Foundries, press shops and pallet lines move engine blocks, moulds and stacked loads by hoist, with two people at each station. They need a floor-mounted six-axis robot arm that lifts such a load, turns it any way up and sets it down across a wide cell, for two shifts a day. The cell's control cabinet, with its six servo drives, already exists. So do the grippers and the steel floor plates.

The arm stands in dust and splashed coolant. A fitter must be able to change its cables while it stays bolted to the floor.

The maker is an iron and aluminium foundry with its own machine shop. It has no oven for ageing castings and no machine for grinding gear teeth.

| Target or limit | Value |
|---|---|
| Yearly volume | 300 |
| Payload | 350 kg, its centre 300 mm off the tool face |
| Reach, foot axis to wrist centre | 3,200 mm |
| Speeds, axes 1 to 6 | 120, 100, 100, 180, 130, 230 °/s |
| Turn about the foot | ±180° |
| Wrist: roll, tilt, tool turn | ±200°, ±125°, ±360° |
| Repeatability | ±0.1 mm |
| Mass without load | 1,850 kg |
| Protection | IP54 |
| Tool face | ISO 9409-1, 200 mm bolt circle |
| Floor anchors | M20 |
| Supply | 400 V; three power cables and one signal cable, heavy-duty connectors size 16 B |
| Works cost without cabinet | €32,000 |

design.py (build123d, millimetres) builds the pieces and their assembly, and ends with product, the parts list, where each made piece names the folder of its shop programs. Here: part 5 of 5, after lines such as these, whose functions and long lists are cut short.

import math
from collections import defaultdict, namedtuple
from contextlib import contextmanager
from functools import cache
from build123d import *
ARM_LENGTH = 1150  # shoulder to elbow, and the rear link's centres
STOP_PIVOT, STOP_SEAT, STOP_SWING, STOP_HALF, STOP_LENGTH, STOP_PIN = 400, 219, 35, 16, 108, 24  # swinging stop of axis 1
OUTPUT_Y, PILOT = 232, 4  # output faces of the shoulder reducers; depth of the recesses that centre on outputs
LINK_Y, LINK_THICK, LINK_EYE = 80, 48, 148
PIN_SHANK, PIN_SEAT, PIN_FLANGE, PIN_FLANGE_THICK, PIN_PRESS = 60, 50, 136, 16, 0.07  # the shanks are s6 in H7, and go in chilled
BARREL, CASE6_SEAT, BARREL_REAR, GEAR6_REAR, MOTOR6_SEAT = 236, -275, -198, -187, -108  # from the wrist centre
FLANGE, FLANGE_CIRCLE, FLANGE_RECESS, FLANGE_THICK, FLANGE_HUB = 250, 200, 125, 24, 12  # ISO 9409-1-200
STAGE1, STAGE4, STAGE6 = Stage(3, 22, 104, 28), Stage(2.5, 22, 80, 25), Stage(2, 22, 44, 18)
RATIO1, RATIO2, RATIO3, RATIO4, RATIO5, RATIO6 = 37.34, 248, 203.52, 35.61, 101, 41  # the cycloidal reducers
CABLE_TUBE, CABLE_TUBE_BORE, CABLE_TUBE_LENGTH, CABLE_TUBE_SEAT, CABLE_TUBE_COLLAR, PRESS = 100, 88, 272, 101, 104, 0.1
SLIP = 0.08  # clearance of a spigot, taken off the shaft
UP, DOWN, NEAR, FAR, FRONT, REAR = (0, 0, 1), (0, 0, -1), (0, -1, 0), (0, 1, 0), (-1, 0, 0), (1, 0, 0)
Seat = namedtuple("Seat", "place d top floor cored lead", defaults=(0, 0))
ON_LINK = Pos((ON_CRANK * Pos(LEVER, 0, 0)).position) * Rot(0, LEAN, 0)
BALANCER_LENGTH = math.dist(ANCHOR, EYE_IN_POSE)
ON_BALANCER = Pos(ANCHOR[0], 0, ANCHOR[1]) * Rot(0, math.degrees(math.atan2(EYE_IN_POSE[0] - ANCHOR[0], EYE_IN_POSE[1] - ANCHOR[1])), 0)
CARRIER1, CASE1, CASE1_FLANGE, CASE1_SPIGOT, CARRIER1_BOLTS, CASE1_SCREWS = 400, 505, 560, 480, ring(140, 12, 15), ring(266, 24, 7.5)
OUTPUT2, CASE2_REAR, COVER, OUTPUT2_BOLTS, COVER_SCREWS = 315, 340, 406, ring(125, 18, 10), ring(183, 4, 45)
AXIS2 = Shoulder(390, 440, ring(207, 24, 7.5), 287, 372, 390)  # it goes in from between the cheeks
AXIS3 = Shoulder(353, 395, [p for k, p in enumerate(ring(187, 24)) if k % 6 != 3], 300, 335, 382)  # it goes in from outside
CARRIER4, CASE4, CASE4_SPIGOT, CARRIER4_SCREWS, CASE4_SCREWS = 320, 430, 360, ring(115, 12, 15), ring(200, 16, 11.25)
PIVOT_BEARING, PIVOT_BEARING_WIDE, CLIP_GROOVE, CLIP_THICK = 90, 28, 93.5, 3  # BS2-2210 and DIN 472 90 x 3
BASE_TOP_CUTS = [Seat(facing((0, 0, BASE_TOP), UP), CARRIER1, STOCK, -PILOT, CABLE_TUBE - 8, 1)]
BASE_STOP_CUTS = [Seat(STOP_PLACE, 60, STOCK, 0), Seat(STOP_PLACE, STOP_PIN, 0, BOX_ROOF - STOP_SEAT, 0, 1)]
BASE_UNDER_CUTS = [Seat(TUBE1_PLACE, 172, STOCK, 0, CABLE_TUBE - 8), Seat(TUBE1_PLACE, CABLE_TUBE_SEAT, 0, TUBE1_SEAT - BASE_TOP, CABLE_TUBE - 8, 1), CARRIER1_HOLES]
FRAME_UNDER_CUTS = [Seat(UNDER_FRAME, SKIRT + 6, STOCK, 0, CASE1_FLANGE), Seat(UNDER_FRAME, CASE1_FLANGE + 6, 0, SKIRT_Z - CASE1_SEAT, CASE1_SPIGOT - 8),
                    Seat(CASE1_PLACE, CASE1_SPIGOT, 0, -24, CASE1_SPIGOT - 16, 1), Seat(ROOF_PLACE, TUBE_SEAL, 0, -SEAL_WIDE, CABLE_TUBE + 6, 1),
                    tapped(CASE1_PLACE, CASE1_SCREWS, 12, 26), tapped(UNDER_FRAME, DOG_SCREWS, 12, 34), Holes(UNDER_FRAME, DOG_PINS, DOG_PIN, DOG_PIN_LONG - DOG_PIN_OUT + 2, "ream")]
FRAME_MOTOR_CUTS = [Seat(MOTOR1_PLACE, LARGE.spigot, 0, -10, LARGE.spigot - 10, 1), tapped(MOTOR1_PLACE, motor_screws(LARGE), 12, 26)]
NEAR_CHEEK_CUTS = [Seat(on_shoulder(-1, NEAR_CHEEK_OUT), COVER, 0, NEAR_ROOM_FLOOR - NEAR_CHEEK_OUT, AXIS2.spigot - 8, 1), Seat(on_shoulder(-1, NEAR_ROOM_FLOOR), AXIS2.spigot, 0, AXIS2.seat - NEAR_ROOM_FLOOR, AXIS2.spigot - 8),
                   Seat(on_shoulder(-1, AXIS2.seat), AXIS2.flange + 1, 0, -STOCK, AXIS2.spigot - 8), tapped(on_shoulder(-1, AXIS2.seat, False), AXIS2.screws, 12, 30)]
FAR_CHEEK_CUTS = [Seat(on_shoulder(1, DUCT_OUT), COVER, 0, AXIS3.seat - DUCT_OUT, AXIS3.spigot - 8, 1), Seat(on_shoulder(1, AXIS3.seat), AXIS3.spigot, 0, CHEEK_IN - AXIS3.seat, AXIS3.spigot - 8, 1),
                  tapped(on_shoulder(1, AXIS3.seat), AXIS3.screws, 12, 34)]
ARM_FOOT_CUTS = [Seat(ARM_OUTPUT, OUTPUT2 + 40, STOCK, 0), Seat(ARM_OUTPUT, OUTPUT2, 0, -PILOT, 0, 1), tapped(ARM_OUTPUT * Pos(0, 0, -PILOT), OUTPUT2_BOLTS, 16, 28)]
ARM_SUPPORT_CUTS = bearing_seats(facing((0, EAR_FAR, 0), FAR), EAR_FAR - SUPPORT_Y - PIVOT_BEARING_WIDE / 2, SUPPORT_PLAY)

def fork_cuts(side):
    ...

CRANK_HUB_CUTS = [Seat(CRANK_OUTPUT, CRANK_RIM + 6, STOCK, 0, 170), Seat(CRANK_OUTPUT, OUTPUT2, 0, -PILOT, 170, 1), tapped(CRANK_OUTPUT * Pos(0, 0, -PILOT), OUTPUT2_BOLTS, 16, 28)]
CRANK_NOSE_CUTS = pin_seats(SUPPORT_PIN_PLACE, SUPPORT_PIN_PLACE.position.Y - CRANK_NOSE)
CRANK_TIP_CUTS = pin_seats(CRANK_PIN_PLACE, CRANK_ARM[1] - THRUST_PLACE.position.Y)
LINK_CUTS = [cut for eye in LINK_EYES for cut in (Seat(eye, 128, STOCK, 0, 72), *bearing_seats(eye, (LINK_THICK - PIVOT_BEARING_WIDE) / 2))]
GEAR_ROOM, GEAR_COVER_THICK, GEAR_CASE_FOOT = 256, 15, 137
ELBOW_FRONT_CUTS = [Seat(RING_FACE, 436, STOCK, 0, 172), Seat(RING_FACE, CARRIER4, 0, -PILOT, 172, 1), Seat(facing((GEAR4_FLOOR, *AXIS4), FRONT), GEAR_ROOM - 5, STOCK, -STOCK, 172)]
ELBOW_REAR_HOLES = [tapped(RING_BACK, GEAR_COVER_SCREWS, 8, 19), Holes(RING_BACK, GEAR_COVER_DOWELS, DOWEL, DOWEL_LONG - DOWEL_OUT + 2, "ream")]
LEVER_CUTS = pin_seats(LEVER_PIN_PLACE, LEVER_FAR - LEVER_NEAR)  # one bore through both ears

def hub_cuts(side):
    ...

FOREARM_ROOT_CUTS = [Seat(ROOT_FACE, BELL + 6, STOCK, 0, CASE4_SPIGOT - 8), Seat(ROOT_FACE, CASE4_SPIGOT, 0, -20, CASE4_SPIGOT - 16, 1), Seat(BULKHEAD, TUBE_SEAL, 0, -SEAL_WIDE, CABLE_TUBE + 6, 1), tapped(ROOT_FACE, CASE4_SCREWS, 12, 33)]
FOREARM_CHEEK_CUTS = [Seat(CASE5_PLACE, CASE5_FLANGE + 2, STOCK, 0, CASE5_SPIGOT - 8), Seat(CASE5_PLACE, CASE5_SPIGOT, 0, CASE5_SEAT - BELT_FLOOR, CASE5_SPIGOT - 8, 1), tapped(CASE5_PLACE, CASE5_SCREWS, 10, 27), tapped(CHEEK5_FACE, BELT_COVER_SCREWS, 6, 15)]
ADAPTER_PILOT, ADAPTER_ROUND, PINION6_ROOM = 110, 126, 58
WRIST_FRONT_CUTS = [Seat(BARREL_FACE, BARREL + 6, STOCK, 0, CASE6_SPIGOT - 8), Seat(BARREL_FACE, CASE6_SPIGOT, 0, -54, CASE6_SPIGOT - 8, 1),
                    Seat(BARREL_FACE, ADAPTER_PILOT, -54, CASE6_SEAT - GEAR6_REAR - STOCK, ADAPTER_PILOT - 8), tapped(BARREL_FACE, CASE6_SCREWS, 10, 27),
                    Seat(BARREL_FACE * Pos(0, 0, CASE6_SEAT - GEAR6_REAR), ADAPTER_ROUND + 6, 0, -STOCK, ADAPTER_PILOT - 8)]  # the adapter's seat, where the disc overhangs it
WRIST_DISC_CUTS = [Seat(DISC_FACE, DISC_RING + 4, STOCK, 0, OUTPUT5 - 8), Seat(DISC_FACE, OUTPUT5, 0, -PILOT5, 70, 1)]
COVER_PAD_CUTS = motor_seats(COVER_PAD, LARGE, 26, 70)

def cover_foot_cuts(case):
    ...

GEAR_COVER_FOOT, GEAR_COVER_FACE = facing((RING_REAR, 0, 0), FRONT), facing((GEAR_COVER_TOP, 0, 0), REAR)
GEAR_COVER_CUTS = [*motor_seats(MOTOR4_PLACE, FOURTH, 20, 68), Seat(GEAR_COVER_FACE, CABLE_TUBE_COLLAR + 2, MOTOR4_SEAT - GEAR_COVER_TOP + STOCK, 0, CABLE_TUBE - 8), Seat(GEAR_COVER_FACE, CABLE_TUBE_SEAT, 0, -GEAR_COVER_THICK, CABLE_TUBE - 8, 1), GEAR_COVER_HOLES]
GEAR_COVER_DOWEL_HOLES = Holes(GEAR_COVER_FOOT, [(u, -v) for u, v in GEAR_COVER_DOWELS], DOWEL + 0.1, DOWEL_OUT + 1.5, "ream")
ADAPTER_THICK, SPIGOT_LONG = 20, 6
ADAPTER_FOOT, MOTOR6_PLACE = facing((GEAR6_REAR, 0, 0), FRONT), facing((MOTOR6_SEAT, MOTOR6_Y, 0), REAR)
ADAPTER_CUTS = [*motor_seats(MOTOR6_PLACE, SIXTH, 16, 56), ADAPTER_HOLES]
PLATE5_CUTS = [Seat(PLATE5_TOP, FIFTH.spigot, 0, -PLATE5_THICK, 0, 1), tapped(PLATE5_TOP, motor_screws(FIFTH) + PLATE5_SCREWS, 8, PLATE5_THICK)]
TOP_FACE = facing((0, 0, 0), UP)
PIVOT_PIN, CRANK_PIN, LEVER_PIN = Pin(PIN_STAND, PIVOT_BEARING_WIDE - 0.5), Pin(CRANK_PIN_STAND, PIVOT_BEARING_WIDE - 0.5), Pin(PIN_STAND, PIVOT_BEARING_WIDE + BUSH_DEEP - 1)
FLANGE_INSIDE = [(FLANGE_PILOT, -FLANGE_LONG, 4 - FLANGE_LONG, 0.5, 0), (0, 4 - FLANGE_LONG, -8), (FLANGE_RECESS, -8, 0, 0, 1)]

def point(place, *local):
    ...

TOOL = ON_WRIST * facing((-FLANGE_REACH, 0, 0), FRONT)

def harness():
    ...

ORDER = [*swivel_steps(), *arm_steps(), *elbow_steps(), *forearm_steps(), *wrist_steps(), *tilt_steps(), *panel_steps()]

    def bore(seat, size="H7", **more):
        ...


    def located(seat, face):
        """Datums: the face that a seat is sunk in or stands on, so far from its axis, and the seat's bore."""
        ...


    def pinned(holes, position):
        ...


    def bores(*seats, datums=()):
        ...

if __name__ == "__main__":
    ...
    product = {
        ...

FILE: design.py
        # The controller ends the ranges. OVERRUN further on, axis 1 meets its lever and axis 5 its two buffers; two more buffers end the parallelogram's fold.
        # The lug on the lower arm's side and the two on the crank's rim meet the frame's four bumpers: OVERRUN beyond the range on the way back, BRAKING beyond it on the way forward.
        # Peak torque and weight press a lug with 125 kN at most, 80 N/mm2 at its root; a bumper that has been struck is renewed.
        "stops": [{"joint": "stop lever", "at": side * STOP_SWING, "between": ["Stop lever-1", "Base-1"]} for side in (-1, 1)],
        "loops": [{"between": ["link", "elbow"], "at": point(ON_LINK, 0, LINK_Y, ARM_LENGTH), "axis": list(NEAR)}, {"between": ["balancer rod", "crank"], "at": point(ON_BALANCER, 0, 0, BALANCER_LENGTH), "axis": list(NEAR)}],
        "couples": [
            {"follows": "swivel gear", "drive": "swivel", "ratio": -RATIO1, "between": ["Swivel reducer sleeve-1", "Swivel reducer carrier-1"], "unit": True},
            {"follows": "rotor 1", "drive": "swivel gear", "ratio": STAGE1.wheel / STAGE1.pinion, "between": ["Swivel pinion-1", "Swivel gear-1"]},
            {"follows": "rotor 2", "drive": "shoulder", "ratio": -RATIO2, "between": ["Shoulder input gear-1", "Shoulder reducer carrier-1"], "unit": True},
            {"follows": "rotor 3", "drive": "lift", "ratio": RATIO3, "between": ["Crank input gear-1", "Crank reducer carrier-1"], "unit": True},
            {"follows": "forearm gear", "drive": "roll", "ratio": -RATIO4, "between": ["Forearm reducer sleeve-1", "Forearm reducer case-1"], "unit": True},
            {"follows": "rotor 4", "drive": "forearm gear", "ratio": STAGE4.wheel / STAGE4.pinion, "between": ["Forearm pinion-1", "Forearm gear-1"]},
            {"follows": "pulley", "drive": "tilt", "ratio": -RATIO5, "between": ["Wrist reducer shaft-1", "Wrist reducer carrier-1"], "unit": True},
            {"follows": "rotor 5", "drive": "pulley", "between": ["Motor pulley-1", "Reducer pulley-1"], "belt": "Belt-1"},
            {"follows": "flange gear", "drive": "flange", "ratio": RATIO6, "between": ["Flange reducer shaft-1", "Flange reducer carrier-1"], "unit": True},
            {"follows": "rotor 6", "drive": "flange gear", "ratio": STAGE6.wheel / STAGE6.pinion, "between": ["Flange pinion-1", "Flange gear-1"]}],
        "followers": [{"joint": "stop lever", "between": ["Stop lever-1", "Stop dog-1"], "pushed": True}],
        # Rated and peak: the motor's torque times the ratio at 80% efficiency, or the reducer's limit if that is less. Roll's peak is set to what the fifth reducer's main bearing bears.
        # 350 kg with its centre 300 off the flange asks 2.3 kN m of tilt and roll.
        "drives": [{"joint": joint, "by": [f"{motor} motor-{copy}", f"{motor} motor rotor-{copy}"], "rated": rated, "peak": peak, "speed": speed, "brake": True, **({"with": "shoulder"} if joint == "elbow" else {})}
                   for joint, motor, copy, rated, peak, speed in (
            ("swivel", "Large", 1, 4900, 12250, 120), ("shoulder", "Large", 2, 9000, 22000, 100), ("elbow", "Large", 3, 7000, 17500, 100), ("roll", "Forearm", 1, 2380, 5600, 180), ("tilt", "Tilt", 1, 2420, 5900, 130), ("flange", "Flange", 1, 980, 2750, 230))],
        "tools": [{"on": "Tool flange-1", "at": point(TOOL), "payload_kg": 350}],
        # Supply, from the controller's cabinet through the four sockets of the base; the three power sockets take axes 1 and 4, 2 and 5, 3 and 6:
        #   motors: 400 V three-phase from the cabinet's six servo drivers, 30 A rated and 70 A peak on axes 1 to 3 (the 70 A poles; cables of 16: 4 x 6 + 2 x 1.5 mm2),
        #     14 A and 38 A on axis 4, 10 A and 28 A on axes 5 and 6 (the 40 A poles; cables of 12: 4 x 2.5 + 2 x 1 mm2);
        #   brakes: 24 V, 1.2 A each on axes 1 to 3 and 0.8 A on axes 4 to 6, from the drivers' brake outputs, on the 16 A poles and the pair in each motor's power cable; the green-yellow core earths each motor;
        #   encoders: 5 V, 0.1 A each, and their data, in the six cables of 7 from the signal socket;
        #   encoder backup: 3.6 V, 0.6 mA from the battery through the backup board's fuse and diode to the signal socket, and on in the encoder cables; the board's 1 F bridges a quarter of an hour;
        #   earth: the cabinet's protective conductor goes to the earth screw on the base, and by the power sockets' housings to the connector plate.
        # The stop button on the pendant takes the drivers' torque away and closes the brakes.
        "cables": harness(),
        "order": ORDER,
        "show": [
            {"move": {"swivel": -40, "shoulder": 60, "elbow": -15, "tilt": 45}, "seconds": 1.8},
            {"move": {"flange": 180, "shoulder": 68, "elbow": -16, "tilt": 38}, "seconds": 0.8},
            {"move": {"swivel": 20, "shoulder": 30, "elbow": -40, "roll": 60, "tilt": -40}, "seconds": 1.6},
            {"move": {"swivel": 80, "shoulder": 55, "elbow": -20, "roll": 0, "tilt": -90, "flange": -190}, "seconds": 1.7},
            {"move": {"swivel": 0, "shoulder": 0, "elbow": 0, "tilt": 0, "flange": 0}, "seconds": 1.5}],
        "tolerances": {
            # With the spigots' play, the positions keep the gears' centres within 0.25, where their backlash allows 0.33 to 0.49, and the parallelogram's four lengths within 0.06.
            "Base": bores(BASE_TOP_CUTS[0], BASE_UNDER_CUTS[1], BASE_STOP_CUTS[1]),
            "Swivel frame": bores(FRAME_UNDER_CUTS[2], bore(FRAME_UNDER_CUTS[3], "H8"), bore(FRAME_MOTOR_CUTS[0], position=0.16), bore(NEAR_CHEEK_CUTS[1], position=0.16), bore(FAR_CHEEK_CUTS[1], position=0.16),
                                  datums=located(FRAME_UNDER_CUTS[2], (CASE1_FLANGE / 2 - 4, 0))),
            "Lower arm": bores(ARM_FOOT_CUTS[1], *[bore(seat, position=0.12) for seat in (ARM_SUPPORT_CUTS[0], fork_cuts(-1)[2], fork_cuts(1)[2])], datums=located(ARM_FOOT_CUTS[1], (OUTPUT2 / 2 - 10, -PILOT))),
            "Crank": bores(CRANK_HUB_CUTS[1], *[bore(cuts[1], position=0.12) for cuts in (CRANK_NOSE_CUTS, CRANK_TIP_CUTS)], datums=located(CRANK_HUB_CUTS[1], (OUTPUT2 / 2 - 10, -PILOT))),
            "Rear link": bores(LINK_CUTS[1], bore(LINK_CUTS[4], position=0.12), datums=located(LINK_CUTS[1], (PIVOT_BEARING / 2 + 8, 0))),
            "Elbow housing": bores(ELBOW_FRONT_CUTS[1], *[bore(seat, position=0.12) for seat in (hub_cuts(-1)[1], hub_cuts(1)[1], LEVER_CUTS[1]._replace(floor=-20))], *pinned(ELBOW_REAR_HOLES[1], 0.08),
                                   datums=located(ELBOW_FRONT_CUTS[1], (CARRIER4 / 2 - 20, -PILOT))),
            "Forearm": bores(FOREARM_ROOT_CUTS[1], bore(FOREARM_ROOT_CUTS[2], "H8"), FOREARM_CHEEK_CUTS[1]),
            "Wrist body": bores(WRIST_FRONT_CUTS[1], bore(WRIST_FRONT_CUTS[2]._replace(floor=2 * (CASE6_SEAT - GEAR6_REAR + 3)), position=0.05), WRIST_DISC_CUTS[1], datums=located(WRIST_FRONT_CUTS[1], (BARREL / 2 - 8, 0))),
            "Wrist adapter": bores(bore(ADAPTER_CUTS[0], position=0.08), datums=[point(ADAPTER_FOOT, -10, 64, 0), point(ADAPTER_FOOT, (ADAPTER_PILOT - SLIP) / 2, 0, SPIGOT_LONG / 2)]),
            "Gear cover": bores(GEAR_COVER_CUTS[3], bore(GEAR_COVER_CUTS[0], position=0.05), *pinned(GEAR_COVER_DOWEL_HOLES, 0.05), datums=[point(GEAR_COVER_FOOT, 0, 140, 0), located(GEAR_COVER_CUTS[3], (0, 0))[1]]),
            "Motor plate": bores(PLATE5_CUTS[0]),
            **{name: bores({"at": [0, 0, -(pin.stand + PIN_FLANGE_THICK) / 2], "d": PIN_SHANK + PIN_PRESS, "size": "h6", "ra": 0.8}) for name, pin in (("Pivot pin", PIVOT_PIN), ("Crank pin", CRANK_PIN), ("Lever pin", LEVER_PIN))},
            **{name: bores(cover_foot_cuts(case)[1], COVER_PAD_CUTS[0]) for name, case in (("Shoulder cover", AXIS2), ("Crank cover", AXIS3))},
            "Cable tube": bores({"at": [0, 0, -GEAR_COVER_THICK / 2], "d": CABLE_TUBE_SEAT + PRESS, "size": "h6"}, {"at": [0, 0, -CABLE_TUBE_LENGTH / 2], "d": CABLE_TUBE, "size": "h8", "ra": 0.4}),
            "Tool flange": bores(Seat(TOP_FACE, FLANGE_RECESS, 0, FLANGE_INSIDE[-1][1]))},
        "stands": False,
        "mounted": ["Base-1"],
        "spec": {"grams": 1850000, "volts": 400, "ip": 54, "mates": [["Tool flange-1", f"PCD {FLANGE_CIRCLE}"]]},
    }
